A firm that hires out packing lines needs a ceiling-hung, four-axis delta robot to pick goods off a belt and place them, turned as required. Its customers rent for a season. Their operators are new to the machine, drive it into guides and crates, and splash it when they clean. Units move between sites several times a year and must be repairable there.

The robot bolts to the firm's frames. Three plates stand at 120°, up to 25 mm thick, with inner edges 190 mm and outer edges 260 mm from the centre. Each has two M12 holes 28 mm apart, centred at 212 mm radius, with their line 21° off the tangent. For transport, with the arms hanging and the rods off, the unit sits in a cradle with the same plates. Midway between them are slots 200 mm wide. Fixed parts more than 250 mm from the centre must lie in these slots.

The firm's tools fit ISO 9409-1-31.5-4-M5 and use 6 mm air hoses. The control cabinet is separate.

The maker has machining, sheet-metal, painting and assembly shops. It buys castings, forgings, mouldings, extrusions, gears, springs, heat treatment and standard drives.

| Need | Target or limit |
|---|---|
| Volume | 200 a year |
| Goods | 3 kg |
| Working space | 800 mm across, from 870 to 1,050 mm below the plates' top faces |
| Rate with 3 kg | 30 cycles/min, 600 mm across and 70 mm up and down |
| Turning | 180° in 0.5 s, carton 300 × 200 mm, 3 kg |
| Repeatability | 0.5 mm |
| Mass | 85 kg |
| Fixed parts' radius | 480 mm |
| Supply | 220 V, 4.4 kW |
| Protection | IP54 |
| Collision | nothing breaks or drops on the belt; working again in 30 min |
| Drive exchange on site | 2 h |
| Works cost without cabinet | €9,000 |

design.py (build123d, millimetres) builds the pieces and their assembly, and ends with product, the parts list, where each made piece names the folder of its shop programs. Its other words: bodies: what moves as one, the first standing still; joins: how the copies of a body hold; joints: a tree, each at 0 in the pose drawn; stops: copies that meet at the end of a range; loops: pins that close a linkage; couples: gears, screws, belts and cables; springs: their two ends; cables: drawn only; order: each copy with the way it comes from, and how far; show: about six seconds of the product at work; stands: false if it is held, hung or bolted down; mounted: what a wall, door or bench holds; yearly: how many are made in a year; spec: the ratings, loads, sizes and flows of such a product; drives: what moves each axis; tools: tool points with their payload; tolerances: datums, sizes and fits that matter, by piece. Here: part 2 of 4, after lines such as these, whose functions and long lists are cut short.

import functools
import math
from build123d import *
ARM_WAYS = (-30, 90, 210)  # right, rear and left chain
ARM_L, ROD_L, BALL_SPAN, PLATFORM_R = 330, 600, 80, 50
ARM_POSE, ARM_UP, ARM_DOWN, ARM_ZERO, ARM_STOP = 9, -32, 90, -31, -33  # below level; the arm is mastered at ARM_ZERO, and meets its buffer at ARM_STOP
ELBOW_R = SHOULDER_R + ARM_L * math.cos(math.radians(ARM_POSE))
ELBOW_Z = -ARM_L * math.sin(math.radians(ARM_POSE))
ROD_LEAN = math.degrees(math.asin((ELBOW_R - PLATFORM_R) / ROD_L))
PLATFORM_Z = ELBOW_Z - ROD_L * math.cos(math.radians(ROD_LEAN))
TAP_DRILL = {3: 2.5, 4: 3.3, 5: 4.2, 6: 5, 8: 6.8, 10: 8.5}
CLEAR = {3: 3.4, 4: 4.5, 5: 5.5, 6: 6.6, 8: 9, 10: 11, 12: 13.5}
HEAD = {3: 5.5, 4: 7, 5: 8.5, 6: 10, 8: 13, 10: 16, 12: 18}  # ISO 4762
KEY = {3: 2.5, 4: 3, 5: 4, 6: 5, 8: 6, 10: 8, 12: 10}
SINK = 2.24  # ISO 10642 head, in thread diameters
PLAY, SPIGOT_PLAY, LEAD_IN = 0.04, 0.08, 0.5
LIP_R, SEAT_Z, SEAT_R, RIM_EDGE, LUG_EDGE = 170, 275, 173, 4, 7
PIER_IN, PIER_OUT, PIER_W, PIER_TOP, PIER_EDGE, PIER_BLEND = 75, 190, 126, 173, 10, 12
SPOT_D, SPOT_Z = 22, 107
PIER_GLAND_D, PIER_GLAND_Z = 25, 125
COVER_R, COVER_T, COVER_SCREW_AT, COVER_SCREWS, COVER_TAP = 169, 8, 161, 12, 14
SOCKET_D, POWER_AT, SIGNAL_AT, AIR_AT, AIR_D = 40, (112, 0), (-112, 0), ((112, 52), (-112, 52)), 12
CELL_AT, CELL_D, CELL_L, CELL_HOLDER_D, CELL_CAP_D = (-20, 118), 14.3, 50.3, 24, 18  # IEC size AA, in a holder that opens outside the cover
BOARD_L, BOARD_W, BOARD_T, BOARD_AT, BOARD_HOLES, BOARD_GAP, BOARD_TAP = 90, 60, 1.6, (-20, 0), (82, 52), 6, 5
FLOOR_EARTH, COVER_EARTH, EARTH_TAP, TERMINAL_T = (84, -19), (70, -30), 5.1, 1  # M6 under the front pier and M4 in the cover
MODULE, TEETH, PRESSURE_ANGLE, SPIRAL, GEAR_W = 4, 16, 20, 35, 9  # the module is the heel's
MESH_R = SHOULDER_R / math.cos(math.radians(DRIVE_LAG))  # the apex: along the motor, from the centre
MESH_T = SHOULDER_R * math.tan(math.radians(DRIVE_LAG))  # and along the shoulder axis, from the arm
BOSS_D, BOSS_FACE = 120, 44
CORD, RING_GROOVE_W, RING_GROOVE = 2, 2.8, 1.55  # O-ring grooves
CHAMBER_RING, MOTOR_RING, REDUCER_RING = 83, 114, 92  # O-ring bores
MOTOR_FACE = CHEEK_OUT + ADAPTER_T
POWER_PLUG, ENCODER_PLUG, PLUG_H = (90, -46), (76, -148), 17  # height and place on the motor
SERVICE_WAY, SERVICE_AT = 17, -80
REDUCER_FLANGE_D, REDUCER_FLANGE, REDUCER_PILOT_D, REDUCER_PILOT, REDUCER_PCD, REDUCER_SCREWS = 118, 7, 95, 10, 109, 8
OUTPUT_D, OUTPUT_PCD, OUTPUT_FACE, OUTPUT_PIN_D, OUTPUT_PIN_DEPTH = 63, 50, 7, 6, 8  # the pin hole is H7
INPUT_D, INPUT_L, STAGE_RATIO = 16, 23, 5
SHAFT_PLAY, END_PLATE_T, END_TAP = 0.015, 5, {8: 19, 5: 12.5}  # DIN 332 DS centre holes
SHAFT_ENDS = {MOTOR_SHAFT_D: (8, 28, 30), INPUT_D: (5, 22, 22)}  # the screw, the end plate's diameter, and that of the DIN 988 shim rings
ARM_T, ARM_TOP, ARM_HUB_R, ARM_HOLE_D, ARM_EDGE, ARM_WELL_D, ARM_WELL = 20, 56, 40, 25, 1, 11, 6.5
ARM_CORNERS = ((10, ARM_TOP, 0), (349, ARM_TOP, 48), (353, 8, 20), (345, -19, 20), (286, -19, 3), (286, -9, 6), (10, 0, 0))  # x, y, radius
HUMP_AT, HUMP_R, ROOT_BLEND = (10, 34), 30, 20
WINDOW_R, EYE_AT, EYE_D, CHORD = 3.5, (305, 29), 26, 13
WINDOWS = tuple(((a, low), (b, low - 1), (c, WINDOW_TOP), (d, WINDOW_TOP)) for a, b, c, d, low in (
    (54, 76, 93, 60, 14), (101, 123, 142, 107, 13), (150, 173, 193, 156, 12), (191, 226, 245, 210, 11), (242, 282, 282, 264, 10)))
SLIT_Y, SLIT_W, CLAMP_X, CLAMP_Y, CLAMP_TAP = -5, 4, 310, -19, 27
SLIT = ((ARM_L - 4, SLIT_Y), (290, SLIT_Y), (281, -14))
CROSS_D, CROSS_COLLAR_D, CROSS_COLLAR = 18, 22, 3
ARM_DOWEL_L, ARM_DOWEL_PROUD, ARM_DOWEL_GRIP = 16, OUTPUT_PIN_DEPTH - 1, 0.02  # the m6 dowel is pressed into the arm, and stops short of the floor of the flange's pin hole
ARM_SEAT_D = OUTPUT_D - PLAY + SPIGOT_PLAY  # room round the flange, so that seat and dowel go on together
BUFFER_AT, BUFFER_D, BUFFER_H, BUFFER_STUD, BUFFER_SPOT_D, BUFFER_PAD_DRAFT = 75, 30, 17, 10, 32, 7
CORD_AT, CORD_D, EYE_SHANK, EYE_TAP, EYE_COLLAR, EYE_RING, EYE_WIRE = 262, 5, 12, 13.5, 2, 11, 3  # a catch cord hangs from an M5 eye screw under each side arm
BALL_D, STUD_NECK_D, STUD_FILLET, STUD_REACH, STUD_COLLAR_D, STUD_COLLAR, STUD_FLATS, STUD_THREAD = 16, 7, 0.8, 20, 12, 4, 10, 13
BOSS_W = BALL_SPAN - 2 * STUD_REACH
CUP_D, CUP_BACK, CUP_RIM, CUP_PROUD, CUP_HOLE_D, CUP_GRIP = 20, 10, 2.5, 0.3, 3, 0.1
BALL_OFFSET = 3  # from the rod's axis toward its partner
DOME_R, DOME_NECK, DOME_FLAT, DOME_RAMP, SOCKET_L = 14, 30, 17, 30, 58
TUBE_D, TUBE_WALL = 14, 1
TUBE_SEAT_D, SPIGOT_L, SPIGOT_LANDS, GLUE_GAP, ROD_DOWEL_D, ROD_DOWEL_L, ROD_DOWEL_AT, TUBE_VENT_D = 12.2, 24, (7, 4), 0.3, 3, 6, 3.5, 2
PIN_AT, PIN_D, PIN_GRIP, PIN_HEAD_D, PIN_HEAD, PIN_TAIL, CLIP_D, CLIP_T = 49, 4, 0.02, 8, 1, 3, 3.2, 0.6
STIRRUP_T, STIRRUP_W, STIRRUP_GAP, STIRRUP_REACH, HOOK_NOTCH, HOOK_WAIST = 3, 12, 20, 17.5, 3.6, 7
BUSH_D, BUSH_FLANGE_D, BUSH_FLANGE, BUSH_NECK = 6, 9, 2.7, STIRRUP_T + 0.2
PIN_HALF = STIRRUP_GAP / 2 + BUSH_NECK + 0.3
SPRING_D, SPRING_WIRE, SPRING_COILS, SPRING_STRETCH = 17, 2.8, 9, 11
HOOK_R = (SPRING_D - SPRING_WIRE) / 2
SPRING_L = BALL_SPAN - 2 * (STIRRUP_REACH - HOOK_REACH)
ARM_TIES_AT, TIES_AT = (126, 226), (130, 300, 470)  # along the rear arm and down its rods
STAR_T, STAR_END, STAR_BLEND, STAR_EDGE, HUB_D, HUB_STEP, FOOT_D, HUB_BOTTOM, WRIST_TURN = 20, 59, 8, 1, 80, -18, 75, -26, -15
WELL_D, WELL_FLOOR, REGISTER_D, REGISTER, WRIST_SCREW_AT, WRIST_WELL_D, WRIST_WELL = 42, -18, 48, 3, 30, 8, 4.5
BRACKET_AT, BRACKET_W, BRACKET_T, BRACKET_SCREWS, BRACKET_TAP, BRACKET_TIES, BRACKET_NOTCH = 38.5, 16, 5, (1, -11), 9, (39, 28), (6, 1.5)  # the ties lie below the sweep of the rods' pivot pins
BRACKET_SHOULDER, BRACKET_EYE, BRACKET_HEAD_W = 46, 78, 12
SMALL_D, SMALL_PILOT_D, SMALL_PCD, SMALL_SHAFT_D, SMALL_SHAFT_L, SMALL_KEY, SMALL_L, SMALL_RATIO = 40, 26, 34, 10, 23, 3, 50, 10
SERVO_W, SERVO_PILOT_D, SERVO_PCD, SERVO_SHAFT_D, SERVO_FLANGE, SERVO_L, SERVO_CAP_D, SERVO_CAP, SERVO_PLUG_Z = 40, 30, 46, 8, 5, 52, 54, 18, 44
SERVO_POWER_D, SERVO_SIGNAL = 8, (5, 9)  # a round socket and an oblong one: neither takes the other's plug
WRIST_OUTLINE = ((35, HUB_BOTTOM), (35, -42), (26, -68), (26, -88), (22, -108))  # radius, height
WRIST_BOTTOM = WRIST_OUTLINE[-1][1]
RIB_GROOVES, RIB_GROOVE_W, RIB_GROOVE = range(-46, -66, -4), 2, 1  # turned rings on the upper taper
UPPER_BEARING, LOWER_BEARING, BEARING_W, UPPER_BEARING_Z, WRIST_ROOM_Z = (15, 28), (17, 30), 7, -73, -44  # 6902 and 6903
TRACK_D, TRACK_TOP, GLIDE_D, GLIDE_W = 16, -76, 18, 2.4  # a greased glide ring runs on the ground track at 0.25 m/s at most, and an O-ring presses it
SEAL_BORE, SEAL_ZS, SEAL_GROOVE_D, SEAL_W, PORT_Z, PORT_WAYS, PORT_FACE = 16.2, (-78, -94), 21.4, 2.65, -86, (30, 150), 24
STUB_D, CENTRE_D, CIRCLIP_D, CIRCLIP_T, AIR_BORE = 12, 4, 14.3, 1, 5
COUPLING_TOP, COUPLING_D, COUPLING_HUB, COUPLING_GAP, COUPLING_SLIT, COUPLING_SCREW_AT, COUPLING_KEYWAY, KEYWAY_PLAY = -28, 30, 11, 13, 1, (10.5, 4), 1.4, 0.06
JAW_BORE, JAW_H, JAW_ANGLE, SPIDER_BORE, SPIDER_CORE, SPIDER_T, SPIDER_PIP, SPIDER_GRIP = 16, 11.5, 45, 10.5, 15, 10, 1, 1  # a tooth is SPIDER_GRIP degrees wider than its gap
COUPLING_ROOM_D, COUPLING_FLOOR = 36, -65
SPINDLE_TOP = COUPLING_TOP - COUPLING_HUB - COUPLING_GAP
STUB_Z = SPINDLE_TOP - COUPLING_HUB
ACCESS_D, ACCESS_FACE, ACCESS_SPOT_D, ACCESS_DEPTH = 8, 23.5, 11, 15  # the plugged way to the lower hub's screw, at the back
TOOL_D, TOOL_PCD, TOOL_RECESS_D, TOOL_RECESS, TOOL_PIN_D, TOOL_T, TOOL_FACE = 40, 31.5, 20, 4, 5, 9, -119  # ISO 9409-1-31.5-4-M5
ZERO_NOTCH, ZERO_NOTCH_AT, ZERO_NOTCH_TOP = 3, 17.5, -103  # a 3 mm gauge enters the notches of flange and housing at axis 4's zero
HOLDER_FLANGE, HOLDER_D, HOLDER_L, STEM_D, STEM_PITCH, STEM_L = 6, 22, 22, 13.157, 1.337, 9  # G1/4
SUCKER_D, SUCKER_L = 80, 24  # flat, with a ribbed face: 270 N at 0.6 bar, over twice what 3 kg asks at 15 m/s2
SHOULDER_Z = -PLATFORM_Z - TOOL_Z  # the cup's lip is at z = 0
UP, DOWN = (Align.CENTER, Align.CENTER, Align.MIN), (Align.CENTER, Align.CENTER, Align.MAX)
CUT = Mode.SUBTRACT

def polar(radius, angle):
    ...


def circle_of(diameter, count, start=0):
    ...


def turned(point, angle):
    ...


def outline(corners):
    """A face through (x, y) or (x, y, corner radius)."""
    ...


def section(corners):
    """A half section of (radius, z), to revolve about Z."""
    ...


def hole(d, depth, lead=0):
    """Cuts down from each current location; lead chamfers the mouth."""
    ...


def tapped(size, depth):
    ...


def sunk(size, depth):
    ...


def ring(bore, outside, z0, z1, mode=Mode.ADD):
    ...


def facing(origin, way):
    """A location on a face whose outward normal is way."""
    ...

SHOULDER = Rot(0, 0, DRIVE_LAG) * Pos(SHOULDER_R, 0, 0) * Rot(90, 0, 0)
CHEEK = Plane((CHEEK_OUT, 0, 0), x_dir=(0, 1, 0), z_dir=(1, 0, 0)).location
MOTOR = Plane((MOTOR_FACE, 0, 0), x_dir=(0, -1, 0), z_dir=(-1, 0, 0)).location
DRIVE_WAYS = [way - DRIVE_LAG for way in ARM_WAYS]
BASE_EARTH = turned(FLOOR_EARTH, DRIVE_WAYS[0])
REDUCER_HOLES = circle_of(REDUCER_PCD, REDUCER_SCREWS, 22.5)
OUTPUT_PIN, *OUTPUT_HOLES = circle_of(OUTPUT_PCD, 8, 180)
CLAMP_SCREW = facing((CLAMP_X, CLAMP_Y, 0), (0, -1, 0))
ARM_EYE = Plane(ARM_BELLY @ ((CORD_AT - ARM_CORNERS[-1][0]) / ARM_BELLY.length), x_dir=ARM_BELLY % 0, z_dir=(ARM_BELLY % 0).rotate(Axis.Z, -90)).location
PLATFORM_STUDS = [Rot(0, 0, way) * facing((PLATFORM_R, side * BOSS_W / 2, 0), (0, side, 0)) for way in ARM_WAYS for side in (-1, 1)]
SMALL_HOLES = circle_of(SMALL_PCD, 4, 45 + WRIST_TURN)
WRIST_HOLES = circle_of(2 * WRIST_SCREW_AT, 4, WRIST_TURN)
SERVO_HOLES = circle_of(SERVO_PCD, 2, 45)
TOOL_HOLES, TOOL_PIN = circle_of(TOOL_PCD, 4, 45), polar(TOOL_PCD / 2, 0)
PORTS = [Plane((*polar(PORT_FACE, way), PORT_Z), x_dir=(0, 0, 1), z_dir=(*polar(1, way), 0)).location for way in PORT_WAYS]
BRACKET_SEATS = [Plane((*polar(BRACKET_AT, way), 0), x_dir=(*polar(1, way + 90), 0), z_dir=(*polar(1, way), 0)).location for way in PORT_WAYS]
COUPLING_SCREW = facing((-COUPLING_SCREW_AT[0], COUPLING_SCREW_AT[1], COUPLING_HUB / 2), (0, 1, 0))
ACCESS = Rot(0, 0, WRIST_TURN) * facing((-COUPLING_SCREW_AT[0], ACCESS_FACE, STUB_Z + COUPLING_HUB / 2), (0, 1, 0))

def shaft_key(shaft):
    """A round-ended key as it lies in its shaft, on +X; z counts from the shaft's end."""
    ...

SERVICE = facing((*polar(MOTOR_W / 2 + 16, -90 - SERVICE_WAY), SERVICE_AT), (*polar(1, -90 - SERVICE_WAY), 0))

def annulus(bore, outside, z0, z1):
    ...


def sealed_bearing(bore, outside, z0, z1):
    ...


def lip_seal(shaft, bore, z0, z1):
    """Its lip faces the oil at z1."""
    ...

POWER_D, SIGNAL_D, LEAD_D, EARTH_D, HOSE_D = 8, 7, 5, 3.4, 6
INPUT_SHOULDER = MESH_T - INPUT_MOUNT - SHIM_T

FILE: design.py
def make_reducer_case():
    flange, pilot, back = BOSS_FACE - REDUCER_FLANGE, (REDUCER_PILOT_D - PLAY) / 2, BOSS_FACE + REDUCER_PILOT
    with BuildPart() as case:
        revolve(section([(40, 13), (44, 13), (45, 14), (45, flange), (REDUCER_FLANGE_D / 2, flange), (REDUCER_FLANGE_D / 2, BOSS_FACE), (pilot, BOSS_FACE), (pilot, back - 1), (pilot - 1, back),
                         (42, back), (42, 75), (34, 78), (34, 106), (22, 108), (22, 119), (17.5, 119), (17.5, 96), (14, 96), (14, 92), (29, 92), (29, 69), (36, 69), (36, 47), (40, 47)]), Axis.Z)
        ring(REDUCER_RING - 0.1, REDUCER_FLANGE_D, BOSS_FACE + 4, BOSS_FACE + 4 + RING_GROOVE_W, CUT)
        with Locations(*[(*p, BOSS_FACE) for p in REDUCER_HOLES]):
            hole(CLEAR[5], REDUCER_FLANGE)
    return case.part


def planets(circle, d, z0, z1):
    with Locations(*[(*p, z0) for p in circle_of(circle, 3)]):
        Cylinder(d / 5, z1 - z0 + 1, align=UP)
        with Locations((0, 0, 1)):
            Cylinder(d / 2, z1 - z0 - 1, align=UP)


def make_reducer_output():
    r = (OUTPUT_D - PLAY) / 2
    with BuildPart() as output:
        revolve(section([(0, 13), (15.75, 13), (15.75, OUTPUT_FACE), (r - LEAD_IN, OUTPUT_FACE), (r, OUTPUT_FACE + LEAD_IN), (r, 22.95), (27.48, 22.95), (27.48, 47.05), (33, 47.05), (33, 52), (0, 52)]), Axis.Z)
        planets(43.2, 28, 52, 67)
        with Locations(*[facing((*p, OUTPUT_FACE), (0, 0, -1)) for p in OUTPUT_HOLES]):
            hole(6, 13)
        with Locations(facing((*OUTPUT_PIN, OUTPUT_FACE), (0, 0, -1))):
            hole(OUTPUT_PIN_D, OUTPUT_PIN_DEPTH)
    return output.part


def make_reducer_first_stage():
    with BuildPart() as stage:
        revolve(section([(0, 52.1), (7.2, 52.1), (7.2, 70), (28.95, 70), (28.95, 77), (0, 77)]), Axis.Z)
        planets(34.8, 22.4, 77, 90.9)
    return stage.part


def make_reducer_input():
    shaft, end, screw, key = (INPUT_D - SHAFT_PLAY) / 2, INPUT_SHOULDER + INPUT_L, SHAFT_ENDS[INPUT_D][0], shaft_key(INPUT_D)
    with BuildPart() as sun:
        revolve(section([(0, 77.2), (5.8, 77.2), (5.8, 93), (10.5, 93), (10.5, 95.95), (8.48, 95.95), (8.48, 112.05), (9.98, 112.05), (9.98, INPUT_SHOULDER), (shaft, INPUT_SHOULDER), (shaft, end - 1), (shaft - 1, end), (0, end)]), Axis.Z)
        with Locations((0, 0, end)):
            add(key, mode=CUT)
            tapped(screw, END_TAP[screw])
    return sun.part


def make_reducer_output_bearing():
    return sealed_bearing(55, 80, 23, 47)


def make_reducer_input_bearing():
    return sealed_bearing(17, 35, 96, 112)


def make_reducer_seal():
    return lip_seal(OUTPUT_D, 80, 14, 21)


def make_reducer_input_seal():
    return lip_seal(20, 35, 113, 119)


# ---------------------------------------------------------------- Arms and rods
def arm_plan():
    with BuildSketch() as plan:
        add(outline(ARM_CORNERS))
        Circle(ARM_HUB_R)
        with Locations(HUMP_AT):
            Circle(HUMP_R)
        for corner in ((ARM_HUB_R, 0, 0), (HUMP_AT[0] + HUMP_R, ARM_TOP, 0), (HUMP_AT[0] - HUMP_R, HUMP_AT[1], 0)):
            fillet(plan.vertices().sort_by_distance(corner)[0], ROOT_BLEND)
    return plan.sketch


def window_plans():
    return [outline([(*corner, WINDOW_R) for corner in window]) for window in WINDOWS]


def make_upper_arm():
    """The reducer bears on the +Z face."""
    top = ARM_T / 2
    with BuildPart() as arm:
        extrude(arm_plan(), top, both=True)
        for window in window_plans():
            extrude(window, top, both=True, mode=CUT)
        with Locations((*EYE_AT, top)):
            hole(EYE_D, ARM_T)
        levels = arm.edges().group_by(Axis.Z)
        chamfer(levels[0] + levels[-1], ARM_EDGE)
        with Locations((0, 0, top)):
            hole(ARM_SEAT_D, top - OUTPUT_FACE, LEAD_IN)
            hole(ARM_HOLE_D, ARM_T)
            with Locations((ARM_L, 0)):
                hole(CROSS_D, ARM_T, LEAD_IN)
        with Locations((*OUTPUT_PIN, OUTPUT_FACE)):
            hole(OUTPUT_PIN_D - ARM_DOWEL_GRIP, ARM_T, LEAD_IN)
        with Locations(*[facing((*p, -top), (0, 0, -1)) for p in OUTPUT_HOLES]):
            hole(CLEAR[6], ARM_T)
            hole(ARM_WELL_D, ARM_WELL)
        with BuildSketch():
            for a, b in zip(SLIT, SLIT[1:]):
                SlotCenterPoint((Vector(a) + Vector(b)) / 2, b, SLIT_W)
        extrude(amount=top, both=True, mode=CUT)
        with Locations(CLAMP_SCREW):
            tapped(6, CLAMP_TAP)
            sunk(6, SLIT_Y - CLAMP_Y)
        with Locations(ARM_EYE):
            tapped(5, EYE_TAP)
    return arm.part


def cross_piece_section():
    r, end = (CROSS_D - PLAY / 2) / 2, BOSS_W / 2
    return [(0, -end), (r - LEAD_IN, -end), (r, LEAD_IN - end), (r, ARM_T / 2), (CROSS_COLLAR_D / 2, ARM_T / 2), (CROSS_COLLAR_D / 2, ARM_T / 2 + CROSS_COLLAR), (r, ARM_T / 2 + CROSS_COLLAR), (r, end - LEAD_IN), (r - LEAD_IN, end), (0, end)]


def make_elbow_cross_piece():
    with BuildPart() as cross:
        revolve(section(cross_piece_section()), Axis.Z)
        with Locations(*[facing((0, 0, side * BOSS_W / 2), (0, 0, side)) for side in (-1, 1)]):
            tapped(8, STUD_THREAD + 2)
            hole(TAP_DRILL[8], BOSS_W / 2)
    return cross.part


STUD_NECK_Z = STUD_REACH - math.sqrt(BALL_D**2 - STUD_NECK_D**2) / 2
STUD_RELIEF_D, STUD_RELIEF, STUD_FLAT_L = 6.2, 2, 7


def stud_section():
    """From the thread's tip to where the neck meets the ball."""
    neck, collar = STUD_NECK_D / 2, STUD_COLLAR_D / 2
    return [(0, -STUD_THREAD), (3, -STUD_THREAD), (4, 1 - STUD_THREAD), (4, -STUD_RELIEF), (STUD_RELIEF_D / 2, -STUD_RELIEF), (STUD_RELIEF_D / 2, 0), (collar, 0), (collar, STUD_COLLAR),
            (neck, STUD_COLLAR + 5), (neck, STUD_NECK_Z)]


def make_ball_stud():
    """The collar bears on z = 0; the thread points down."""
    with BuildPart() as stud:
        revolve(section([*stud_section(), (STUD_NECK_D / 2, STUD_REACH), (0, STUD_REACH)]), Axis.Z)
        with Locations((0, 0, STUD_REACH)):
            Sphere(BALL_D / 2)
        fillet(stud.edges(Select.NEW), STUD_FILLET)
        with Locations(*[(0, side * (STUD_FLATS / 2 + 2), 0) for side in (-1, 1)]):
            Box(STUD_COLLAR_D, 4, STUD_FLAT_L, align=UP, mode=CUT)
    return stud.part


DOME_BLEND = 14  # degrees below the dome's equator, where the taper leaves it
SOCKET_FACE, CUP_SEAT = BALL_OFFSET - CUP_RIM - CUP_PROUD, CUP_BACK - CUP_RIM - CUP_PROUD
PIN_HOLE = facing((BALL_OFFSET, TUBE_D / 2, -PIN_AT), (0, 1, 0))
ROD_DOWEL = facing((TUBE_D / 2, 0, -SOCKET_L - ROD_DOWEL_AT), (1, 0, 0))


def socket_line():
    """The turned outline as (radius, z), from where the taper leaves the dome to the spigot's end."""
    end, land, waist = -SOCKET_L - SPIGOT_L, (TUBE_SEAT_D - PLAY) / 2, (TUBE_SEAT_D - GLUE_GAP) / 2
    upper, lower = -SOCKET_L - SPIGOT_LANDS[0], end + SPIGOT_LANDS[1]
    return [polar(DOME_R, -DOME_BLEND), (TUBE_D / 2, -DOME_NECK), (TUBE_D / 2, -SOCKET_L), (land, -SOCKET_L), (land, upper), (waist, upper - 0.5), (waist, lower + 0.5), (land, lower),
            (land, end + 1), (land - LEAD_IN, end), (0, end)]


def make_socket_end():
    """The rod runs down Z from the dome's centre; the cup opens toward +X. A ball that has left its cup slides off over the flat and its ramp."""
    line = socket_line()
    with BuildPart() as socket:
        with BuildSketch(Plane.XZ):
            with BuildLine():
                ThreePointArc((0, DOME_R), polar(DOME_R, 45), line[0])
                Polyline(*line, (0, DOME_R))
            make_face()
        revolve(axis=Axis.Z)
        ramp_end = (SOCKET_FACE + DOME_R, -DOME_FLAT - DOME_R / math.tan(math.radians(DOME_RAMP)))
        extrude(section([(SOCKET_FACE, DOME_R), (SOCKET_FACE, -DOME_FLAT), ramp_end, (ramp_end[0], DOME_R)]), DOME_R, both=True, mode=CUT)
        with Locations(facing((SOCKET_FACE, 0, 0), (1, 0, 0))):
            hole(CUP_D, CUP_SEAT, LEAD_IN)
            hole(5, 2 * DOME_R)  # an M5 screw pushes a worn cup out
        with Locations(PIN_HOLE):
            hole(PIN_D, TUBE_D)
        with Locations(ROD_DOWEL):
            hole(ROD_DOWEL_D - 0.02, ROD_DOWEL_L)
            hole(ROD_DOWEL_D - 0.2, ROD_DOWEL_L + 1)
    return socket.part


CUP_BALL_D = BALL_D + 0.12  # the press closes it to the ball's size


def cup_section():
    r = (CUP_D + CUP_GRIP) / 2
    return [(CUP_HOLE_D / 2, -CUP_BACK), (r - LEAD_IN, -CUP_BACK), (r, LEAD_IN - CUP_BACK), (r, -CUP_RIM), (CUP_HOLE_D / 2, -CUP_RIM)]


def make_ball_cup():
    """About the ball's centre, open toward +Z. Its rim slopes 18 degrees, so an overload along the rod wedges it off the ball against the spring."""
    with BuildPart() as cup:
        revolve(section(cup_section()), Axis.Z)
        Sphere(CUP_BALL_D / 2, mode=CUT)
    return cup.part


TUBE_L, TUBE_SEAT_L, TUBE_SLOT_L = ROD_L - 2 * SOCKET_L, SPIGOT_L + 2, ROD_DOWEL_AT + ROD_DOWEL_D
TUBE_ENDS = (facing((0, 0, 0), (0, 0, -1)), Pos(0, 0, TUBE_L))
TUBE_VENT = facing((TUBE_D / 2, 0, TUBE_SEAT_L + 4), (1, 0, 0))  # lets the air out as the second spigot goes in; a drop of glue then shuts it


def make_forearm_tube():
    """Faced to length and reamed at both ends; the dowels' two slots are cut in line, on +X."""
    with BuildPart() as tube:
        ring(TUBE_D - 2 * TUBE_WALL, TUBE_D, 0, TUBE_L)
        with Locations(*TUBE_ENDS):
            hole(TUBE_SEAT_D, TUBE_SEAT_L, 0.3)
        with BuildSketch(Plane.YZ):
            with Locations((0, 0), (0, TUBE_L)):
                SlotOverall(2 * TUBE_SLOT_L, ROD_DOWEL_D, rotation=90)
        extrude(amount=TUBE_D, mode=CUT)
        with Locations(TUBE_VENT):
            hole(TUBE_VENT_D, TUBE_D / 2)
    return tube.part


def pivot_pin_section():
    r, groove, end = (PIN_D + PIN_GRIP) / 2, -PIN_HALF - CLIP_T - 0.1, -PIN_HALF - PIN_TAIL
    return [(0, end), (r - LEAD_IN, end), (r, end + LEAD_IN), (r, groove), (CLIP_D / 2, groove), (CLIP_D / 2, -PIN_HALF), (r, -PIN_HALF), (r, PIN_HALF),
            (PIN_HEAD_D / 2, PIN_HALF), (PIN_HEAD_D / 2, PIN_HALF + PIN_HEAD - LEAD_IN), (PIN_HEAD_D / 2 - LEAD_IN, PIN_HALF + PIN_HEAD), (0, PIN_HALF + PIN_HEAD)]


def make_pivot_pin():
    with BuildPart() as pin:
        revolve(section(pivot_pin_section()), Axis.Z)
    return pin.part


BUSH_BORE, BUSH_GRIP = PIN_D + 0.2, 0.08  # the press takes 0.1 from the bore; the flange keeps the bush in


def bush_section():
    r = (BUSH_D + BUSH_GRIP) / 2
    return [(BUSH_BORE / 2, -BUSH_FLANGE), (BUSH_FLANGE_D / 2, -BUSH_FLANGE), (BUSH_FLANGE_D / 2, 0), (r, 0), (r, BUSH_NECK - 0.3), (r - 0.3, BUSH_NECK), (BUSH_BORE / 2, BUSH_NECK)]


def make_stirrup_bush():
    with BuildPart() as bush:
        revolve(section(bush_section()), Axis.Z)
    return bush.part


def notches(width, waist, at):
    """A notch in each edge of a strip along X, cut from the current sketch at each x."""
    with Locations(*[(x, side * (waist / 2 + 2 * width)) for x in at for side in (-1, 1)]):
        RectangleRounded(width, 4 * width, 0.7, mode=CUT)


def make_spring_stirrup():
    """The spring's open hook slips over the back, on z = 0, into its two notches; the pivot runs along X."""
    inner, outer, top = STIRRUP_GAP / 2, STIRRUP_GAP / 2 + STIRRUP_T, STIRRUP_REACH + STIRRUP_W / 2
    with BuildPart() as stirrup:
        extrude(Plane.XZ * outline([(-outer, top), (-outer, 0, 2 * STIRRUP_T), (outer, 0, 2 * STIRRUP_T), (outer, top), (inner, top), (inner, STIRRUP_T, STIRRUP_T), (-inner, STIRRUP_T, STIRRUP_T), (-inner, top)]), STIRRUP_W / 2, both=True)
        with BuildSketch(Plane.YZ):
            SlotOverall(2 * top, STIRRUP_W, rotation=90)
            with Locations((0, STIRRUP_REACH)):
                Circle(BUSH_D / 2, mode=CUT)
        extrude(amount=outer, both=True, mode=Mode.INTERSECT)
        with BuildSketch():
            Rectangle(2 * outer, STIRRUP_W)
            notches(HOOK_NOTCH, HOOK_WAIST, [0])
        extrude(amount=top, mode=Mode.INTERSECT)
    return stirrup.part


def make_rod_spring():
    with BuildPart() as spring:
        ring(SPRING_D - 2 * SPRING_WIRE, SPRING_D, 2 * HOOK_R, SPRING_L - 2 * HOOK_R)
        with Locations(Pos(0, 0, HOOK_R) * Rot(-90, 0, 0), Pos(0, 0, SPRING_L - HOOK_R) * Rot(90, 0, 0)):
            Torus(HOOK_R, SPRING_WIRE / 2 - 0.05, major_angle=180, align=None)
        with Locations((HOOK_R, 0, HOOK_R)):
            Cylinder(SPRING_WIRE / 2 - 0.05, SPRING_L - 2 * HOOK_R, align=UP)
        ring(0, 2 * SPRING_D, 0, SPRING_L, Mode.INTERSECT)
    return spring.part


# ---------------------------------------------------------------- Platform and axis 4
def hub_plan():
    """Round, with a flat for each line bracket."""
    with BuildSketch() as plan:
        Circle(HUB_D / 2)
        with Locations(*[Rot(0, 0, way) * Pos(BRACKET_AT, 0) for way in PORT_WAYS]):
            Rectangle(HUB_D, HUB_D, align=(Align.MIN, Align.CENTER), mode=CUT)
    return plan.sketch


def star_plan():
    hub = hub_plan()
    with BuildSketch() as plan:
        add(hub)
        with PolarLocations(STAR_END / 2, 3, ARM_WAYS[0]):
            Rectangle(STAR_END, BOSS_W)
        roots = [turned((math.sqrt(HUB_D**2 - BOSS_W**2) / 2, side * BOSS_W / 2), way) for way in ARM_WAYS for side in (-1, 1)]
        fillet([plan.vertices().sort_by_distance((*root, 0))[0] for root in roots], STAR_BLEND)
        fillet([v for v in plan.vertices() if math.hypot(v.X, v.Y) > STAR_END], 2)
    return plan.sketch


BRACKET_HOLES = [seat * Pos(0, z) for seat in BRACKET_SEATS for z in BRACKET_SCREWS]

def make_platform():
    star, hub = star_plan(), hub_plan()
    with BuildPart() as platform:
        extrude(star, STAR_T / 2, both=True)
        chamfer(platform.edges().group_by(Axis.Z)[-1], STAR_EDGE)
        extrude(hub, HUB_STEP)
        ring(0, FOOT_D, HUB_BOTTOM, HUB_STEP)
        chamfer(platform.edges().group_by(Axis.Z)[0], STAR_EDGE)
        with Locations(*BRACKET_HOLES):
            tapped(4, BRACKET_TAP)
        with Locations((0, 0, STAR_T / 2)):
            hole(WELL_D, STAR_T / 2 - WELL_FLOOR, LEAD_IN)
            with Locations(*WRIST_HOLES):
                hole(CLEAR[4], STAR_T / 2 - HUB_BOTTOM)
                hole(WRIST_WELL_D, WRIST_WELL)
        with Locations(facing((0, 0, HUB_BOTTOM), (0, 0, -1))):
            hole(REGISTER_D, REGISTER, LEAD_IN)
        with Locations((0, 0, WELL_FLOOR)):
            hole(SMALL_PILOT_D, WELL_FLOOR - HUB_BOTTOM)
            with Locations(*SMALL_HOLES):
                hole(CLEAR[4], WELL_FLOOR - HUB_BOTTOM)
        with Locations(*PLATFORM_STUDS):
            tapped(8, STUD_THREAD + 2)
            hole(TAP_DRILL[8], BOSS_W / 2)
    return platform.part


def bracket_plan():
    """X runs up the platform; the ties lie in the notches."""
    foot = BRACKET_SCREWS[1] - 6
    with BuildSketch() as plan:
        with Locations(((foot + BRACKET_SHOULDER) / 2, 0)):
            RectangleRounded(BRACKET_SHOULDER - foot, BRACKET_W, 2)
        SlotCenterPoint((BRACKET_SHOULDER, 0), (BRACKET_EYE, 0), BRACKET_HEAD_W)
        notches(BRACKET_NOTCH[0], BRACKET_W - 2 * BRACKET_NOTCH[1], BRACKET_TIES)
    return plan.sketch


def make_line_bracket():
    """Holds one hose and one lead, so that their pull and bending end here and not at elbow or plug; its head takes the eye of a catch cord."""
    plan = bracket_plan()
    with BuildPart() as bracket:
        extrude(plan, BRACKET_T)
        with Locations(*[(x, 0, BRACKET_T) for x in BRACKET_SCREWS]):
            sunk(4, BRACKET_T)
        with Locations((BRACKET_EYE, 0, BRACKET_T)):
            hole(CLEAR[5], BRACKET_T)
    return bracket.part


SPIGOT_TOP = HUB_BOTTOM + REGISTER - LEAD_IN
BEARING_LEDGE, BEARING_GRIP, BEARING_PLAY, PORT_SPOT_D, PORT_TAP, WRIST_TAP = 2, 0.01, 0.02, 14, 7, 10  # the outer rings slide in with retaining compound


def wrist_lines():
    """The outside from the spigot down, and the two bores, each from its mouth inward."""
    spigot, bore, low = (REGISTER_D - SPIGOT_PLAY) / 2, SEAL_BORE / 2, WRIST_BOTTOM + BEARING_W
    top, foot = ((outside + BEARING_PLAY) / 2 for _, outside in (UPPER_BEARING, LOWER_BEARING))
    outside = [(spigot - LEAD_IN, SPIGOT_TOP), (spigot, SPIGOT_TOP - LEAD_IN), (spigot, HUB_BOTTOM), *WRIST_OUTLINE]
    upper = [(WELL_D / 2, SPIGOT_TOP), (WELL_D / 2, WRIST_ROOM_Z), (COUPLING_ROOM_D / 2, WRIST_ROOM_Z), (COUPLING_ROOM_D / 2, COUPLING_FLOOR),
             (top + LEAD_IN, COUPLING_FLOOR), (top, COUPLING_FLOOR - LEAD_IN), (top, UPPER_BEARING_Z),
             (top - BEARING_LEDGE, UPPER_BEARING_Z), (top - BEARING_LEDGE, UPPER_BEARING_Z - 2), (bore, UPPER_BEARING_Z - 2)]
    lower = [(foot + LEAD_IN, WRIST_BOTTOM), (foot, WRIST_BOTTOM + LEAD_IN), (foot, low), (foot - BEARING_LEDGE, low), (foot - BEARING_LEDGE, low + 2), (bore + 1, low + 2), (bore, low + 4)]
    return outside, upper, lower


def slot_plan(width, z0, z1):
    """An upright slot, seen from +X."""
    with BuildSketch(Plane.YZ) as plan:
        with Locations((0, (z0 + z1) / 2)):
            SlotOverall(z1 - z0, width, rotation=90)
    return plan.sketch


def rib_floor(z):
    """The radius at the bottom of the groove whose upper flank lies at z."""
    (r0, z0), (r1, z1) = WRIST_OUTLINE[1:3]
    return r0 + (r1 - r0) * (z - RIB_GROOVE_W - z0) / (z1 - z0) - RIB_GROOVE


def make_wrist_housing():
    outside, upper, lower = wrist_lines()
    notch = Rot(0, 0, PORT_WAYS[1]) * Pos(ZERO_NOTCH_AT, 0, 0) * slot_plan(ZERO_NOTCH, WRIST_BOTTOM - ZERO_NOTCH, ZERO_NOTCH_TOP)
    with BuildPart() as housing:
        revolve(section(outside + lower + upper[::-1]), Axis.Z)
        for z in RIB_GROOVES:
            ring(2 * rib_floor(z), HUB_D, z - RIB_GROOVE_W, z, CUT)
        for z in SEAL_ZS:
            ring(0, SEAL_GROOVE_D, z - SEAL_W / 2, z + SEAL_W / 2, CUT)
        with Locations(*[(*p, HUB_BOTTOM) for p in WRIST_HOLES]):
            tapped(4, WRIST_TAP)
        with Locations(*PORTS):
            Cylinder(PORT_SPOT_D / 2, 4, align=UP, mode=CUT)
            hole(5, PORT_TAP)
            hole(TAP_DRILL[5], PORT_FACE)
        with Locations(ACCESS):
            Cylinder(ACCESS_SPOT_D / 2, ACCESS_SPOT_D, align=UP, mode=CUT)
            hole(ACCESS_D, ACCESS_DEPTH)
        extrude(notch, PORT_FACE, mode=CUT)
    return housing.part


CIRCLIP_Z = UPPER_BEARING_Z + BEARING_W + 0.05
CENTRE_DEPTH, SPINDLE_NOTCH_WAY = CENTRE_D / 2 / math.tan(math.radians(30)), PORT_WAYS[1] - WRIST_TURN
AIR_GROOVE_D, AIR_GROOVE_W, AIR_RAMP, AIR_CROSS_D, AIR_BORE_END = 13.6, 4, 3, 3.5, PORT_Z + 3
AIR_CROSS = facing((0, AIR_GROOVE_D / 2, PORT_Z), (0, 1, 0))


def spindle_lines():
    """The tool's recess and flange, and the shaft from the flange up. Every edge that passes the seals is a ramp."""
    flange, recess, track, groove = TOOL_FACE + TOOL_T, TOOL_RECESS_D / 2, TRACK_D / 2, AIR_GROOVE_D / 2
    top, foot, neck = (UPPER_BEARING[0] + BEARING_GRIP) / 2, (LOWER_BEARING[0] + BEARING_GRIP) / 2, (UPPER_BEARING[0] - PLAY) / 2
    low, half, stub = WRIST_BOTTOM + BEARING_W, AIR_GROOVE_W / 2, (STUB_D - PLAY / 4) / 2
    tool = [(0, TOOL_FACE + TOOL_RECESS), (recess, TOOL_FACE + TOOL_RECESS), (recess, TOOL_FACE + LEAD_IN), (recess + LEAD_IN, TOOL_FACE), (TOOL_D / 2 - LEAD_IN, TOOL_FACE), (TOOL_D / 2, TOOL_FACE + LEAD_IN)]
    shaft = [(TOOL_D / 2, flange), (10, flange), (10, WRIST_BOTTOM), (foot, WRIST_BOTTOM), (foot, low), (track, low + 1.5),
             (track, PORT_Z - half - AIR_RAMP), (groove, PORT_Z - half), (groove, PORT_Z + half), (track, PORT_Z + half + AIR_RAMP),
             (track, TRACK_TOP), (top, TRACK_TOP + 2), (top, CIRCLIP_Z + 0.1), (neck, CIRCLIP_Z + CIRCLIP_T), (neck, STUB_Z - 0.7), (neck - LEAD_IN, STUB_Z),
             (stub, STUB_Z), (stub, SPINDLE_TOP - LEAD_IN), (stub - LEAD_IN, SPINDLE_TOP)]
    return tool, shaft


def make_tool_spindle():
    """Hollow for the vacuum, with the tool flange at its foot. The coupling's lower hub is clamped on the stub at its top, and stands on the stub's shoulder."""
    tool, shaft = spindle_lines()
    with BuildPart() as spindle:
        revolve(section([*tool, *shaft, (0, SPINDLE_TOP)]), Axis.Z)
        ring(CIRCLIP_D, TOOL_D, CIRCLIP_Z, CIRCLIP_Z + CIRCLIP_T + 0.1, CUT)
        with Locations((0, 0, SPINDLE_TOP)):
            Cone(0, CENTRE_D / 2, CENTRE_DEPTH, align=DOWN, mode=CUT)
        with Locations(facing((0, 0, TOOL_FACE), (0, 0, -1))):
            hole(AIR_BORE, AIR_BORE_END - TOOL_FACE)
        with Locations(AIR_CROSS):
            hole(AIR_CROSS_D, TRACK_D)
        with Locations(*[(*p, TOOL_FACE + TOOL_T) for p in TOOL_HOLES]):
            hole(5, TOOL_T)
        with Locations((*TOOL_PIN, TOOL_FACE + TOOL_T)):
            hole(TOOL_PIN_D, TOOL_T)
        with BuildSketch(Plane.XY.offset(TOOL_FACE)):
            with PolarLocations(ZERO_NOTCH_AT + ZERO_NOTCH, 1, SPINDLE_NOTCH_WAY):
                SlotOverall(2 * ZERO_NOTCH, ZERO_NOTCH)
        extrude(amount=TOOL_T, mode=CUT)
    return spindle.part


def sectors(bore, angle, count, start):
    with BuildSketch() as plan:
        with PolarLocations(0, count, start):
            Polygon((0, 0), polar(COUPLING_D, -angle / 2), polar(COUPLING_D, angle / 2), align=None)
        Circle(COUPLING_D / 2, mode=Mode.INTERSECT)
        Circle(bore / 2, mode=CUT)
    return plan.sketch


def coupling_hub(bore, key=0):
    """Its back lies on z = 0 and its two jaws point up; a screw across the slit draws it onto its shaft."""
    r, outer, jaws = bore / 2, COUPLING_D / 2, sectors(JAW_BORE, JAW_ANGLE, 2, 90)
    with BuildPart() as hub:
        revolve(section([(r + LEAD_IN, 0), (outer, 0), (outer, COUPLING_HUB), (r, COUPLING_HUB), (r, LEAD_IN)]), Axis.Z)
        extrude(Plane.XY.offset(COUPLING_HUB) * jaws, JAW_H)
        chamfer(hub.edges().group_by(Axis.Z)[-1].filter_by(GeomType.LINE), 2 * LEAD_IN)
        Box(COUPLING_D, COUPLING_SLIT, COUPLING_HUB, align=(Align.MAX, Align.CENTER, Align.MIN), mode=CUT)
        if key:
            Box(key + KEYWAY_PLAY, r + COUPLING_KEYWAY, COUPLING_HUB, align=(Align.CENTER, Align.MAX, Align.MIN), mode=CUT)
        with Locations(COUPLING_SCREW):
            Cylinder(HEAD[4] / 2 + 0.25, COUPLING_D, align=UP, mode=CUT)
            hole(CLEAR[4], COUPLING_SCREW_AT[1])
            hole(4, COUPLING_D)
    return hub.part


def make_upper_coupling_hub():
    return coupling_hub(SMALL_SHAFT_D, SMALL_KEY)


def make_lower_coupling_hub():
    return coupling_hub(STUB_D)


def make_coupling_spider():
    """Its four teeth are squeezed between the jaws, and pips keep its faces off the hubs."""
    teeth = sectors(SPIDER_BORE, 90 - JAW_ANGLE + SPIDER_GRIP, 4, 45)
    with BuildPart() as spider:
        extrude(teeth, SPIDER_T)
        ring(SPIDER_BORE, SPIDER_CORE, 0, SPIDER_T)
        with Locations(*[(*p, -SPIDER_PIP) for p in circle_of((JAW_BORE + COUPLING_D) / 2, 4, 45)]):
            Cylinder(SPIDER_PIP, SPIDER_T + 2 * SPIDER_PIP, align=UP)
    return spider.part


HOLDER_SPIGOT, HOLDER_RING, STEM_DRILL, TOOL_PIN_GRIP = TOOL_RECESS - 0.4, 12, 11.8, 0.03


def holder_section():
    r = (TOOL_RECESS_D - SPIGOT_PLAY) / 2
    return [(AIR_BORE / 2, HOLDER_SPIGOT - 1.2), (HOLDER_RING / 2 + 2.4, HOLDER_SPIGOT - 1.2), (HOLDER_RING / 2 + 2.4, HOLDER_SPIGOT), (r - LEAD_IN, HOLDER_SPIGOT), (r, HOLDER_SPIGOT - LEAD_IN), (r, 0), (TOOL_D / 2, 0),
            (TOOL_D / 2, -HOLDER_FLANGE), (HOLDER_D / 2, -HOLDER_FLANGE), (HOLDER_D / 2, LEAD_IN - HOLDER_L), (HOLDER_D / 2 - LEAD_IN, -HOLDER_L), (AIR_BORE / 2, -HOLDER_L)]


def make_cup_holder():
    with BuildPart() as holder:
        revolve(section(holder_section()), Axis.Z)
        with Locations(facing((0, 0, -HOLDER_L), (0, 0, -1))):
            hole(STEM_D, STEM_L + 2)
            hole(STEM_DRILL, STEM_L + 5)
        with Locations(*TOOL_HOLES):
            hole(CLEAR[5], HOLDER_FLANGE)
        with Locations(TOOL_PIN):
            hole(TOOL_PIN_D - TOOL_PIN_GRIP, HOLDER_FLANGE)
    return holder.part


def make_suction_cup():
    r, face = SUCKER_D / 2, 4 - SUCKER_L
    with BuildPart() as cup:
        revolve(section([(3, STEM_L), (STEM_D / 2, STEM_L), (STEM_D / 2, 0), (12, 0), (12, -9, 3), (r - 12, -13, 6), (r, 1.2 - SUCKER_L), (r, -SUCKER_L),
                         (r - 2, -SUCKER_L), (r - 11, face + 1.5), (3, face + 1.5)]), Axis.Z)
        with Locations((0, 0, face)):
            with PolarLocations(17, 12):
                Box(20, 2.5, 2, align=UP)
    return cup.part


# The small reducer and its motor, each bought as one unit
HUB_SCREW = facing((7, 3, 41.5), (0, 1, 0))
HUB_PLUG = HUB_SCREW * Pos(0, 0, SERVO_W / 2 - 2)


def make_wrist_reducer_case():
    with BuildPart() as case:
        ring(0, SMALL_D, 0, 30)
        ring(0, SMALL_PILOT_D - PLAY, -2, 0)
        chamfer(case.edges().sort_by(Axis.Z)[0], 0.4)
        with BuildSketch(Plane.XY.offset(30)):
            RectangleRounded(SERVO_W + 2, SERVO_W + 2, 4)
        extrude(amount=SMALL_L - 30)
        revolve(section([(0, -2), (6, -2), (6, 11), (16, 11), (16, 26), (6, 26), (6, 31), (13, 31), (13, SMALL_L - 3), (SERVO_PILOT_D / 2, SMALL_L - 3), (SERVO_PILOT_D / 2, SMALL_L), (0, SMALL_L)]), Axis.Z, mode=CUT)
        with Locations(*[facing((*p, 0), (0, 0, -1)) for p in circle_of(SMALL_PCD, 4, 45)]):
            hole(4, 8)
        with Locations(*[(*p, SMALL_L) for p in SERVO_HOLES]):
            hole(4, 9)
        with Locations(HUB_PLUG):
            hole(8, SERVO_W / 2)
    return case.part


def make_wrist_reducer_output():
    r = (SMALL_SHAFT_D - PLAY / 4) / 2
    with BuildPart() as output:
        revolve(section([(0, -SMALL_SHAFT_L), (r - LEAD_IN, -SMALL_SHAFT_L), (r, LEAD_IN - SMALL_SHAFT_L), (r, -4), (8, -4), (8, -2.05), (5.98, -2.05), (5.98, 11.05), (15, 11.05), (15, 15), (0, 15)]), Axis.Z)
        planets(17.6, 13.8, 15, 24)
        with BuildSketch(Plane.YZ):
            with Locations((0, -13.5)):
                SlotOverall(15, SMALL_KEY - PLAY, rotation=90)
        extrude(amount=-r - 1.2)
    return output.part


def make_wrist_reducer_input():
    with BuildPart() as sun:
        revolve(section([(0, 15.2), (1.6, 15.2), (1.6, 25.2), (8, 25.2), (8, 25.95), (5.98, 25.95), (5.98, 31.05), (7, 31.05), (7, 37), (11, 37), (11, 46), (SERVO_SHAFT_D / 2, 46), (SERVO_SHAFT_D / 2, 29), (0, 29)]), Axis.Z)
        with Locations((0, 0, 46)):
            Box(12, 1, 12, align=(Align.MIN, Align.CENTER, Align.MAX), mode=CUT)
        with Locations(HUB_SCREW):
            Cylinder(3, 10, align=UP, mode=CUT)
            hole(CLEAR[3], 3)
            hole(3, 14)
    return sun.part


SERVO_SOCKETS = [Plane((side * SERVO_W / 2, 0, SERVO_PLUG_Z), x_dir=(0, 0, 1), z_dir=(side, 0, 0)).location for side in (-1, 1)]


def make_wrist_motor_case():
    with BuildPart() as case:
        with BuildSketch():
            RectangleRounded(SERVO_W, SERVO_W, 3)
            with Locations(*SERVO_HOLES):
                Circle(CLEAR[4] / 2, mode=CUT)
        extrude(amount=SERVO_FLANGE)
        with BuildSketch(Plane.XY.offset(SERVO_FLANGE)) as body:
            Rectangle(SERVO_W, SERVO_W)
            chamfer(body.vertices(), 5)
            with Locations(*SERVO_HOLES):
                Circle(4, mode=CUT)
        extrude(amount=SERVO_L - SERVO_FLANGE)
        ring(0, SERVO_PILOT_D - PLAY, -2.5, 0)
        revolve(section([(0, -2.5), (4, -2.5), (4, 6), (17, 6), (17, 46), (3, 46), (3, SERVO_L), (0, SERVO_L)]), Axis.Z, mode=CUT)
        with Locations(SERVO_SOCKETS[0]):
            Box(*SERVO_SIGNAL, 2.5, align=DOWN, mode=CUT)
        with Locations(SERVO_SOCKETS[1]):
            hole(SERVO_POWER_D, 2.5)
        # A groove along each edge of the front and back, and the rating plate's recess between them
        with Locations(*[Plane((0, side * SERVO_W / 2, SERVO_L / 2 + 2), x_dir=(1, 0, 0), z_dir=(0, side, 0)).location for side in (-1, 1)]):
            Box(16, 24, 0.5, align=DOWN, mode=CUT)
            with GridLocations(24, 0, 2, 1):
                Box(1.5, SERVO_L - 10, 1, align=DOWN, mode=CUT)
    return case.part


def make_wrist_motor_cap():
    r, top = SERVO_CAP_D / 2, SERVO_L + SERVO_CAP
    with BuildPart() as cap:
        revolve(section([(15, SERVO_L), (r - 4, SERVO_L), (r, SERVO_L + 5, 2), (r, top - 2, 4), (19, top - 2), (18, top), (15, top), (15, top - 1), (0, top - 1), (0, top - 4), (15, top - 4)]), Axis.Z)
        with Locations(*[(*p, top) for p in SERVO_HOLES]):
            hole(7.4, SERVO_CAP)
    return cap.part


def make_wrist_motor_stator():
    return annulus(18, 34, 9, 43)


def make_wrist_motor_encoder():
    return annulus(6, 28, SERVO_L, SERVO_L + 11)


def make_wrist_motor_rotor():
    r = (SERVO_SHAFT_D - PLAY / 2) / 2
    with BuildPart() as rotor:
        revolve(section([(0, -20), (r - LEAD_IN, -20), (r, LEAD_IN - 20), (r, 6.05), (5.5, 6.05), (5.5, 11), (8.6, 11), (8.6, 41), (4.5, 41), (4.5, 45.95), (2.98, 45.95), (2.98, SERVO_L + 9), (0, SERVO_L + 9)]), Axis.Z)
    return rotor.part


def servo_plug_body(width):
    Box(10, width, 7, align=UP)
    with Locations((0, 0, 7)):
        hole(LEAD_D, 4)


def make_wrist_motor_plug():
    with BuildPart() as plug:
        servo_plug_body(16)
        Cylinder(SERVO_POWER_D / 2, 2.5, align=DOWN)
    return plug.part


def make_wrist_encoder_plug():
    with BuildPart() as plug:
        servo_plug_body(12)
        Box(*(side + PLAY for side in SERVO_SIGNAL), 2.5, align=DOWN)
    return plug.part


# ---------------------------------------------------------------- Standard parts
def hex_socket(size, z, depth):
    with BuildSketch(Plane.XY.offset(z)) as key:
        RegularPolygon(size / 2, 6, major_radius=False)
    extrude(key.sketch, -depth, mode=CUT)


def shank(size, length):
    tip = min(0.12 * size, 0.6)
    return [(0, -length), (size / 2 - tip, -length), (size / 2, tip - length)]


@functools.cache
def cap_screw(size, length):
    r = HEAD[size] / 2
    with BuildPart() as screw:
        revolve(section([*shank(size, length), (size / 2, 0), (r, 0), (r, 0.9 * size), (r - 0.1 * size, size), (0, size)]), Axis.Z)
        hex_socket(KEY[size], size, 0.55 * size)
    return screw.part


@functools.cache
def sunk_screw(size, length):
    with BuildPart() as screw:
        revolve(section([*shank(size, length), (size / 2, (1 - SINK) * size / 2), (SINK * size / 2, 0), (0, 0)]), Axis.Z)
        hex_socket(KEY[size] - 1, 0, 0.44 * size)
    return screw.part


@functools.cache
def set_screw(size, length):
    with BuildPart() as screw:
        revolve(section([*shank(size, length), (size / 2, 0), (0, 0)]), Axis.Z)
        hex_socket(size / 2, 0, 0.4 * length)
    return screw.part


def hex_nut(size, flats, height):
    with BuildPart() as nut:
        with BuildSketch():
            RegularPolygon(flats / 2, 6, major_radius=False)
        extrude(amount=height)
        edge = 0.1 * height
        revolve(section([(size / 2, 0), (flats / 2, 0), (0.58 * flats, edge), (0.58 * flats, height - edge), (flats / 2, height), (size / 2, height)]), Axis.Z, mode=Mode.INTERSECT)
    return nut.part


def pan_screw(size, length):
    with BuildPart() as screw:
        revolve(section([*shank(size, length), (size / 2, 0), (size, 0), (size, 0.78 * size, 0.5 * size), (0, 0.78 * size)]), Axis.Z)
        with Locations(*[Pos(0, 0, 0.78 * size) * Rot(0, 0, way) for way in (0, 90)]):
            Box(size, size / 5, size / 2, align=DOWN, mode=CUT)
    return screw.part


BARREL_D, BARREL_TOP = 5, 15


def barrel_at(size):
    return size + 0.5 + BARREL_D / 2


def ring_terminal(size):
    """Its teeth bite into bare metal; the crimp barrel is bent up on its +X side."""
    with BuildPart() as terminal:
        ring(size + 0.4, 2 * size + 0.6, 0, TERMINAL_T)
        with Locations((size - 0.5, 0, 0)):
            Box(1 + TERMINAL_T, 3, TERMINAL_T, align=(Align.MIN, Align.CENTER, Align.MIN))
        with Locations((size + 0.5, 0, 0)):
            Box(TERMINAL_T, 3, 7, align=(Align.MIN, Align.CENTER, Align.MIN))
        with Locations((barrel_at(size), 0, BARREL_TOP)):
            Cylinder(BARREL_D / 2 + 0.2, 9, align=DOWN)
            hole(EARTH_D, 7)
    return terminal.part


def dowel(d, length):
    with BuildPart() as pin:
        Cylinder(d / 2, length, align=UP)
        chamfer(pin.edges().filter_by(GeomType.CIRCLE), 0.1 * d)
    return pin.part


def o_ring(bore, cord):
    with BuildPart() as seal:
        Torus((bore + cord) / 2, cord / 2)
    return seal.part


def open_ring(groove, outside, thick, gap):
    with BuildPart() as clip:
        ring(groove, outside, 0, thick)
        Box(outside, gap, 2 * thick, align=(Align.MIN, Align.CENTER, Align.CENTER), mode=CUT)
    return clip.part


def gland(size, flats, height, bores):
    """The thread points down from z = 0. bores: (x, y, diameter) for each cable."""
    with BuildPart() as body:
        revolve(section([(0, -8), (size / 2, -8), (size / 2, 5.5), (0.56 * flats, 5.5), (0.56 * flats, height - 5, 3), (size / 2, height), (0, height)]), Axis.Z)
        with BuildSketch():
            RegularPolygon(flats / 2, 6, major_radius=False)
        extrude(amount=3.5)
        for x, y, d in bores:
            with Locations((x, y, height)):
                hole(d, height + 8)
    return body.part


def vent(size, flats, height, thread):
    """A breather with a sintered disc in its hexagon; the thread points down from z = 0."""
    with BuildPart() as body:
        with BuildSketch():
            RegularPolygon(flats / 2, 6, major_radius=False)
        extrude(amount=height)
        ring(size / 2, size, -thread, 0)
        with Locations((0, 0, height)):
            hole(0.7 * flats, 1)
    return body.part


CELL_CAP_THREAD, CELL_CAP_Z = 8, 2
CELL_FLOOR = CELL_CAP_Z - CELL_CAP_THREAD - CELL_L


def make_cell_holder():
    """Its flange seals on z = 0; both contacts end in tags at its foot."""
    with BuildPart() as holder:
        ring(0, CELL_HOLDER_D + 6, 0, CELL_CAP_Z)
        ring(0, CELL_HOLDER_D, -14, 0)
        ring(0, CELL_HOLDER_D - 4, CELL_FLOOR - 4, -14)
        with Locations((0, 0, CELL_CAP_Z)):
            hole(CELL_CAP_D, CELL_CAP_THREAD + 3)
            hole(CELL_D + 0.7, CELL_CAP_Z - CELL_FLOOR)
    return holder.part


def make_cell_cap():
    with BuildPart() as cap:
        ring(0, CELL_CAP_D, -CELL_CAP_THREAD, 0)
        ring(0, CELL_HOLDER_D + 2, 0, 3)
        with Locations((0, 0, 3)):
            Box(16, 2, 2, align=DOWN, mode=CUT)
    return cap.part


def make_encoder_cell():
    with BuildPart() as cell:
        ring(0, CELL_D, 0, CELL_L - 1.2)
        ring(0, 5.1, 0, CELL_L)
    return cell.part


SOCKET_BACK = 26


def panel_socket():
    """A round multipole socket under its dust cap."""
    with BuildPart() as socket:
        revolve(section([(0, -SOCKET_BACK), (SOCKET_D / 2 - 1, -SOCKET_BACK), (SOCKET_D / 2, 1 - SOCKET_BACK), (SOCKET_D / 2, 0), (25, 0), (25, 3), (23, 3), (23, 8, 3), (0, 9)]), Axis.Z)
    return socket.part


def make_air_inlet():
    with BuildPart() as inlet:
        ring(HOSE_D, AIR_D, -20, 6)
        with BuildSketch():
            RegularPolygon(8.5, 6, major_radius=False)
            Circle(HOSE_D / 2, mode=CUT)
        extrude(amount=4)
    return inlet.part


ELBOW_REACH, ELBOW_HIGH = 14, 12


def make_air_elbow():
    """M5 push-in elbow; the hose enters along X."""
    with BuildPart() as elbow:
        ring(0, 5, -4, 0)
        with BuildSketch():
            RegularPolygon(4.5, 6, major_radius=False)
        extrude(amount=4)
        ring(0, 9, 4, ELBOW_HIGH + 5)
        with Locations(facing((ELBOW_REACH, 0, ELBOW_HIGH), (1, 0, 0))):
            Cylinder(4.8, 12, align=DOWN)
            hole(HOSE_D, 9)
            hole(3, 14)
        ring(0, 2.5, -4, ELBOW_HIGH + 1, CUT)
    return elbow.part


def cable_tie(inside):
    """A band drawn tight round the face given."""
    with BuildPart() as tie:
        with BuildSketch():
            add(offset(inside, 1, mode=Mode.PRIVATE))
            add(inside, mode=CUT)
        extrude(amount=2.3, both=True)
    return tie.part


def make_stop_buffer():
    """Its steel plate bears on z = 0, and its stud points down."""
    r = BUFFER_D / 2
    with BuildPart() as buffer:
        revolve(section([*shank(8, BUFFER_STUD), (4, 0), (r, 0), (r, BUFFER_H, 3), (0, BUFFER_H)]), Axis.Z)
    return buffer.part


EYE_CENTRE = EYE_COLLAR + EYE_RING / 2


def make_eye_screw():
    """Its collar bears on z = 0, and its ring stands in the XZ plane."""
    with BuildPart() as eye:
        revolve(section([*shank(5, EYE_SHANK), (2.5, 0), (4.5, 0), (4.5, EYE_COLLAR), (0, EYE_COLLAR)]), Axis.Z)
        with Locations((0, 0, EYE_CENTRE)):
            Torus(EYE_RING / 2, EYE_WIRE / 2, rotation=(90, 0, 0))
    return eye.part


# A lead and a hose lie side by side on each rear rod; on the rear arm the two hoses lie over the two leads.
ROD_LANES = ((TUBE_D + HOSE_D) / 2, HOSE_D / 2 + 0.2)
LEAD_LANE, HOSE_LANE, LANE_DROPS = (ARM_T + LEAD_D) / 2 + 0.5, (ARM_T + HOSE_D) / 2 + LEAD_D + 1, (3.3, 9.7)
BRACKET_LANES = (3, BRACKET_T + HOSE_D / 2 + 0.3)


def make_rod_tie():
    """Round a rod and the two lines on its +X side."""
    out, half = ROD_LANES[0] + HOSE_D / 2 + 0.3, TUBE_D / 2
    with BuildSketch() as bundle:
        Circle(half)
        add(outline([(0, -half), (out, -half, 3), (out, half, 3), (0, half)]))
    return cable_tie(bundle.sketch)


def make_arm_tie():
    """Round the arm's top chord, through a window, and the four lines on its +X face."""
    side = HOSE_LANE + HOSE_D / 2 + 0.3
    return cable_tie(outline([(-ARM_T / 2, -CHORD), (side, -CHORD, 2), (side, 0, 2), (-ARM_T / 2, 0)]))


def make_bracket_tie():
    """Round a bracket's waist and the two lines on its +Y face."""
    half, top = BRACKET_W / 2 - BRACKET_NOTCH[1], BRACKET_LANES[1] + HOSE_D / 2 + 0.3
    return cable_tie(outline([(-half, 0), (half, 0), (half, top, 2), (-half, top, 2)]))


# ---------------------------------------------------------------- Where each piece stands
BASE = Pos(0, 0, SHOULDER_Z)
COVER = BASE * Pos(0, 0, SEAT_Z)
BOARD = COVER * Pos(*BOARD_AT, -BOARD_GAP) * Rot(180, 0, 0)
DRIVES = [BASE * Rot(0, 0, way) for way in DRIVE_WAYS]
REDUCERS = [drive * SHOULDER for drive in DRIVES]
MOTORS = [drive * MOTOR for drive in DRIVES]
ADAPTERS = [drive * CHEEK for drive in DRIVES]
ROTORS = [motor * Rot(0, 0, 180 / TEETH) for motor in MOTORS]  # a tooth lies in the mesh
MOTOR_GEARS = [rotor * Pos(0, 0, MOTOR_FACE - MESH_R) for rotor in ROTORS]
REDUCER_GEARS = [reducer * Pos(0, 0, MESH_T) for reducer in REDUCERS]  # and a gap
POWER_PLUGS = [motor * Plane((0, *POWER_PLUG), x_dir=(0, 0, 1), z_dir=(0, 1, 0)).location for motor in MOTORS]
ENCODER_PLUGS = [motor * Plane((0, ENCODER_PLUG[0], ENCODER_PLUG[1] - 8), x_dir=(0.5, 0, 1), z_dir=(0, 1, 0)).location for motor in MOTORS]
ARMS = [reducer * Rot(0, 0, -ARM_POSE) for reducer in REDUCERS]
ELBOWS = [arm * Pos(ARM_L, 0, 0) for arm in ARMS]
# A pair of rods hangs down its Z from the line of the elbow balls, which is its Y.
PAIRS = [BASE * Rot(0, 0, way) * Pos(ELBOW_R, 0, ELBOW_Z) * Rot(0, ROD_LEAN, 0) for way in ARM_WAYS]
PAIR_ENDS = [pair * end for pair in PAIRS for end in (Location(), Pos(0, 0, -ROD_L) * Rot(0, 180, 0))]
ROD_Y = BALL_SPAN / 2 + BALL_OFFSET
SOCKETS = [end * Pos(0, side * ROD_Y, 0) * Rot(0, 0, -90 * side) for end in PAIR_ENDS for side in (-1, 1)]
STIRRUPS = [socket * Plane((BALL_OFFSET + STIRRUP_REACH, 0, -PIN_AT), x_dir=(0, 1, 0), z_dir=(-1, 0, 0)).location for socket in SOCKETS]
PINS = [end * Pos(0, side * BALL_SPAN / 2, -PIN_AT) * Rot(0, 90, 0) for end in PAIR_ENDS for side in (-1, 1)]
PLATFORM = BASE * Pos(0, 0, PLATFORM_Z)
WRIST = PLATFORM * Pos(0, 0, WELL_FLOOR) * Rot(0, 0, WRIST_TURN)
SERVO = WRIST * Pos(0, 0, SMALL_L)
SERVO_PLUGS = [SERVO * place for place in SERVO_SOCKETS]
SPINDLE = PLATFORM * Rot(0, 0, WRIST_TURN)
TOOL = SPINDLE * Pos(0, 0, TOOL_FACE)
FLIP = Rot(180, 0, 0)

LOWER_HUB, UPPER_HUB = SPINDLE * Pos(0, 0, STUB_Z), SPINDLE * Pos(0, 0, COUPLING_TOP) * Rot(0, 0, 90) * FLIP
BASE_TERMINAL = BASE * Pos(*BASE_EARTH, SPOT_Z) * Rot(0, 0, 90)
COVER_TERMINAL = COVER * Pos(*COVER_EARTH) * FLIP
AIR_ELBOWS = [PLATFORM * port for port in PORTS]
BRACKETS = [PLATFORM * seat * Rot(0, 0, 90) for seat in BRACKET_SEATS]
CELL_HOLDER = COVER * Pos(*CELL_AT, COVER_T)
SERVICE_LEAD = MOTORS[0] * Plane(SERVICE.position, x_dir=(*polar(1, 180 - SERVICE_WAY), 0), z_dir=(*polar(1, -90 - SERVICE_WAY), 0)).location
TWIN_BORES = ((-4.8, 0, POWER_D), (4.8, 0, SIGNAL_D))
TWIN_GLANDS = [drive * Plane((PIER_OUT, 0, PIER_GLAND_Z), x_dir=(0, -1, 0), z_dir=(1, 0, 0)).location for drive in DRIVES]
ARM_TIES = [ARMS[1] * Plane((x, ARM_TOP, 0), x_dir=(0, 0, -1), z_dir=(1, 0, 0)).location for x in ARM_TIES_AT]
ARM_EYES, BRACKET_EYES = [arm * ARM_EYE for arm in ARMS[::2]], [place * Pos(BRACKET_EYE, 0, BRACKET_T) for place in BRACKETS]
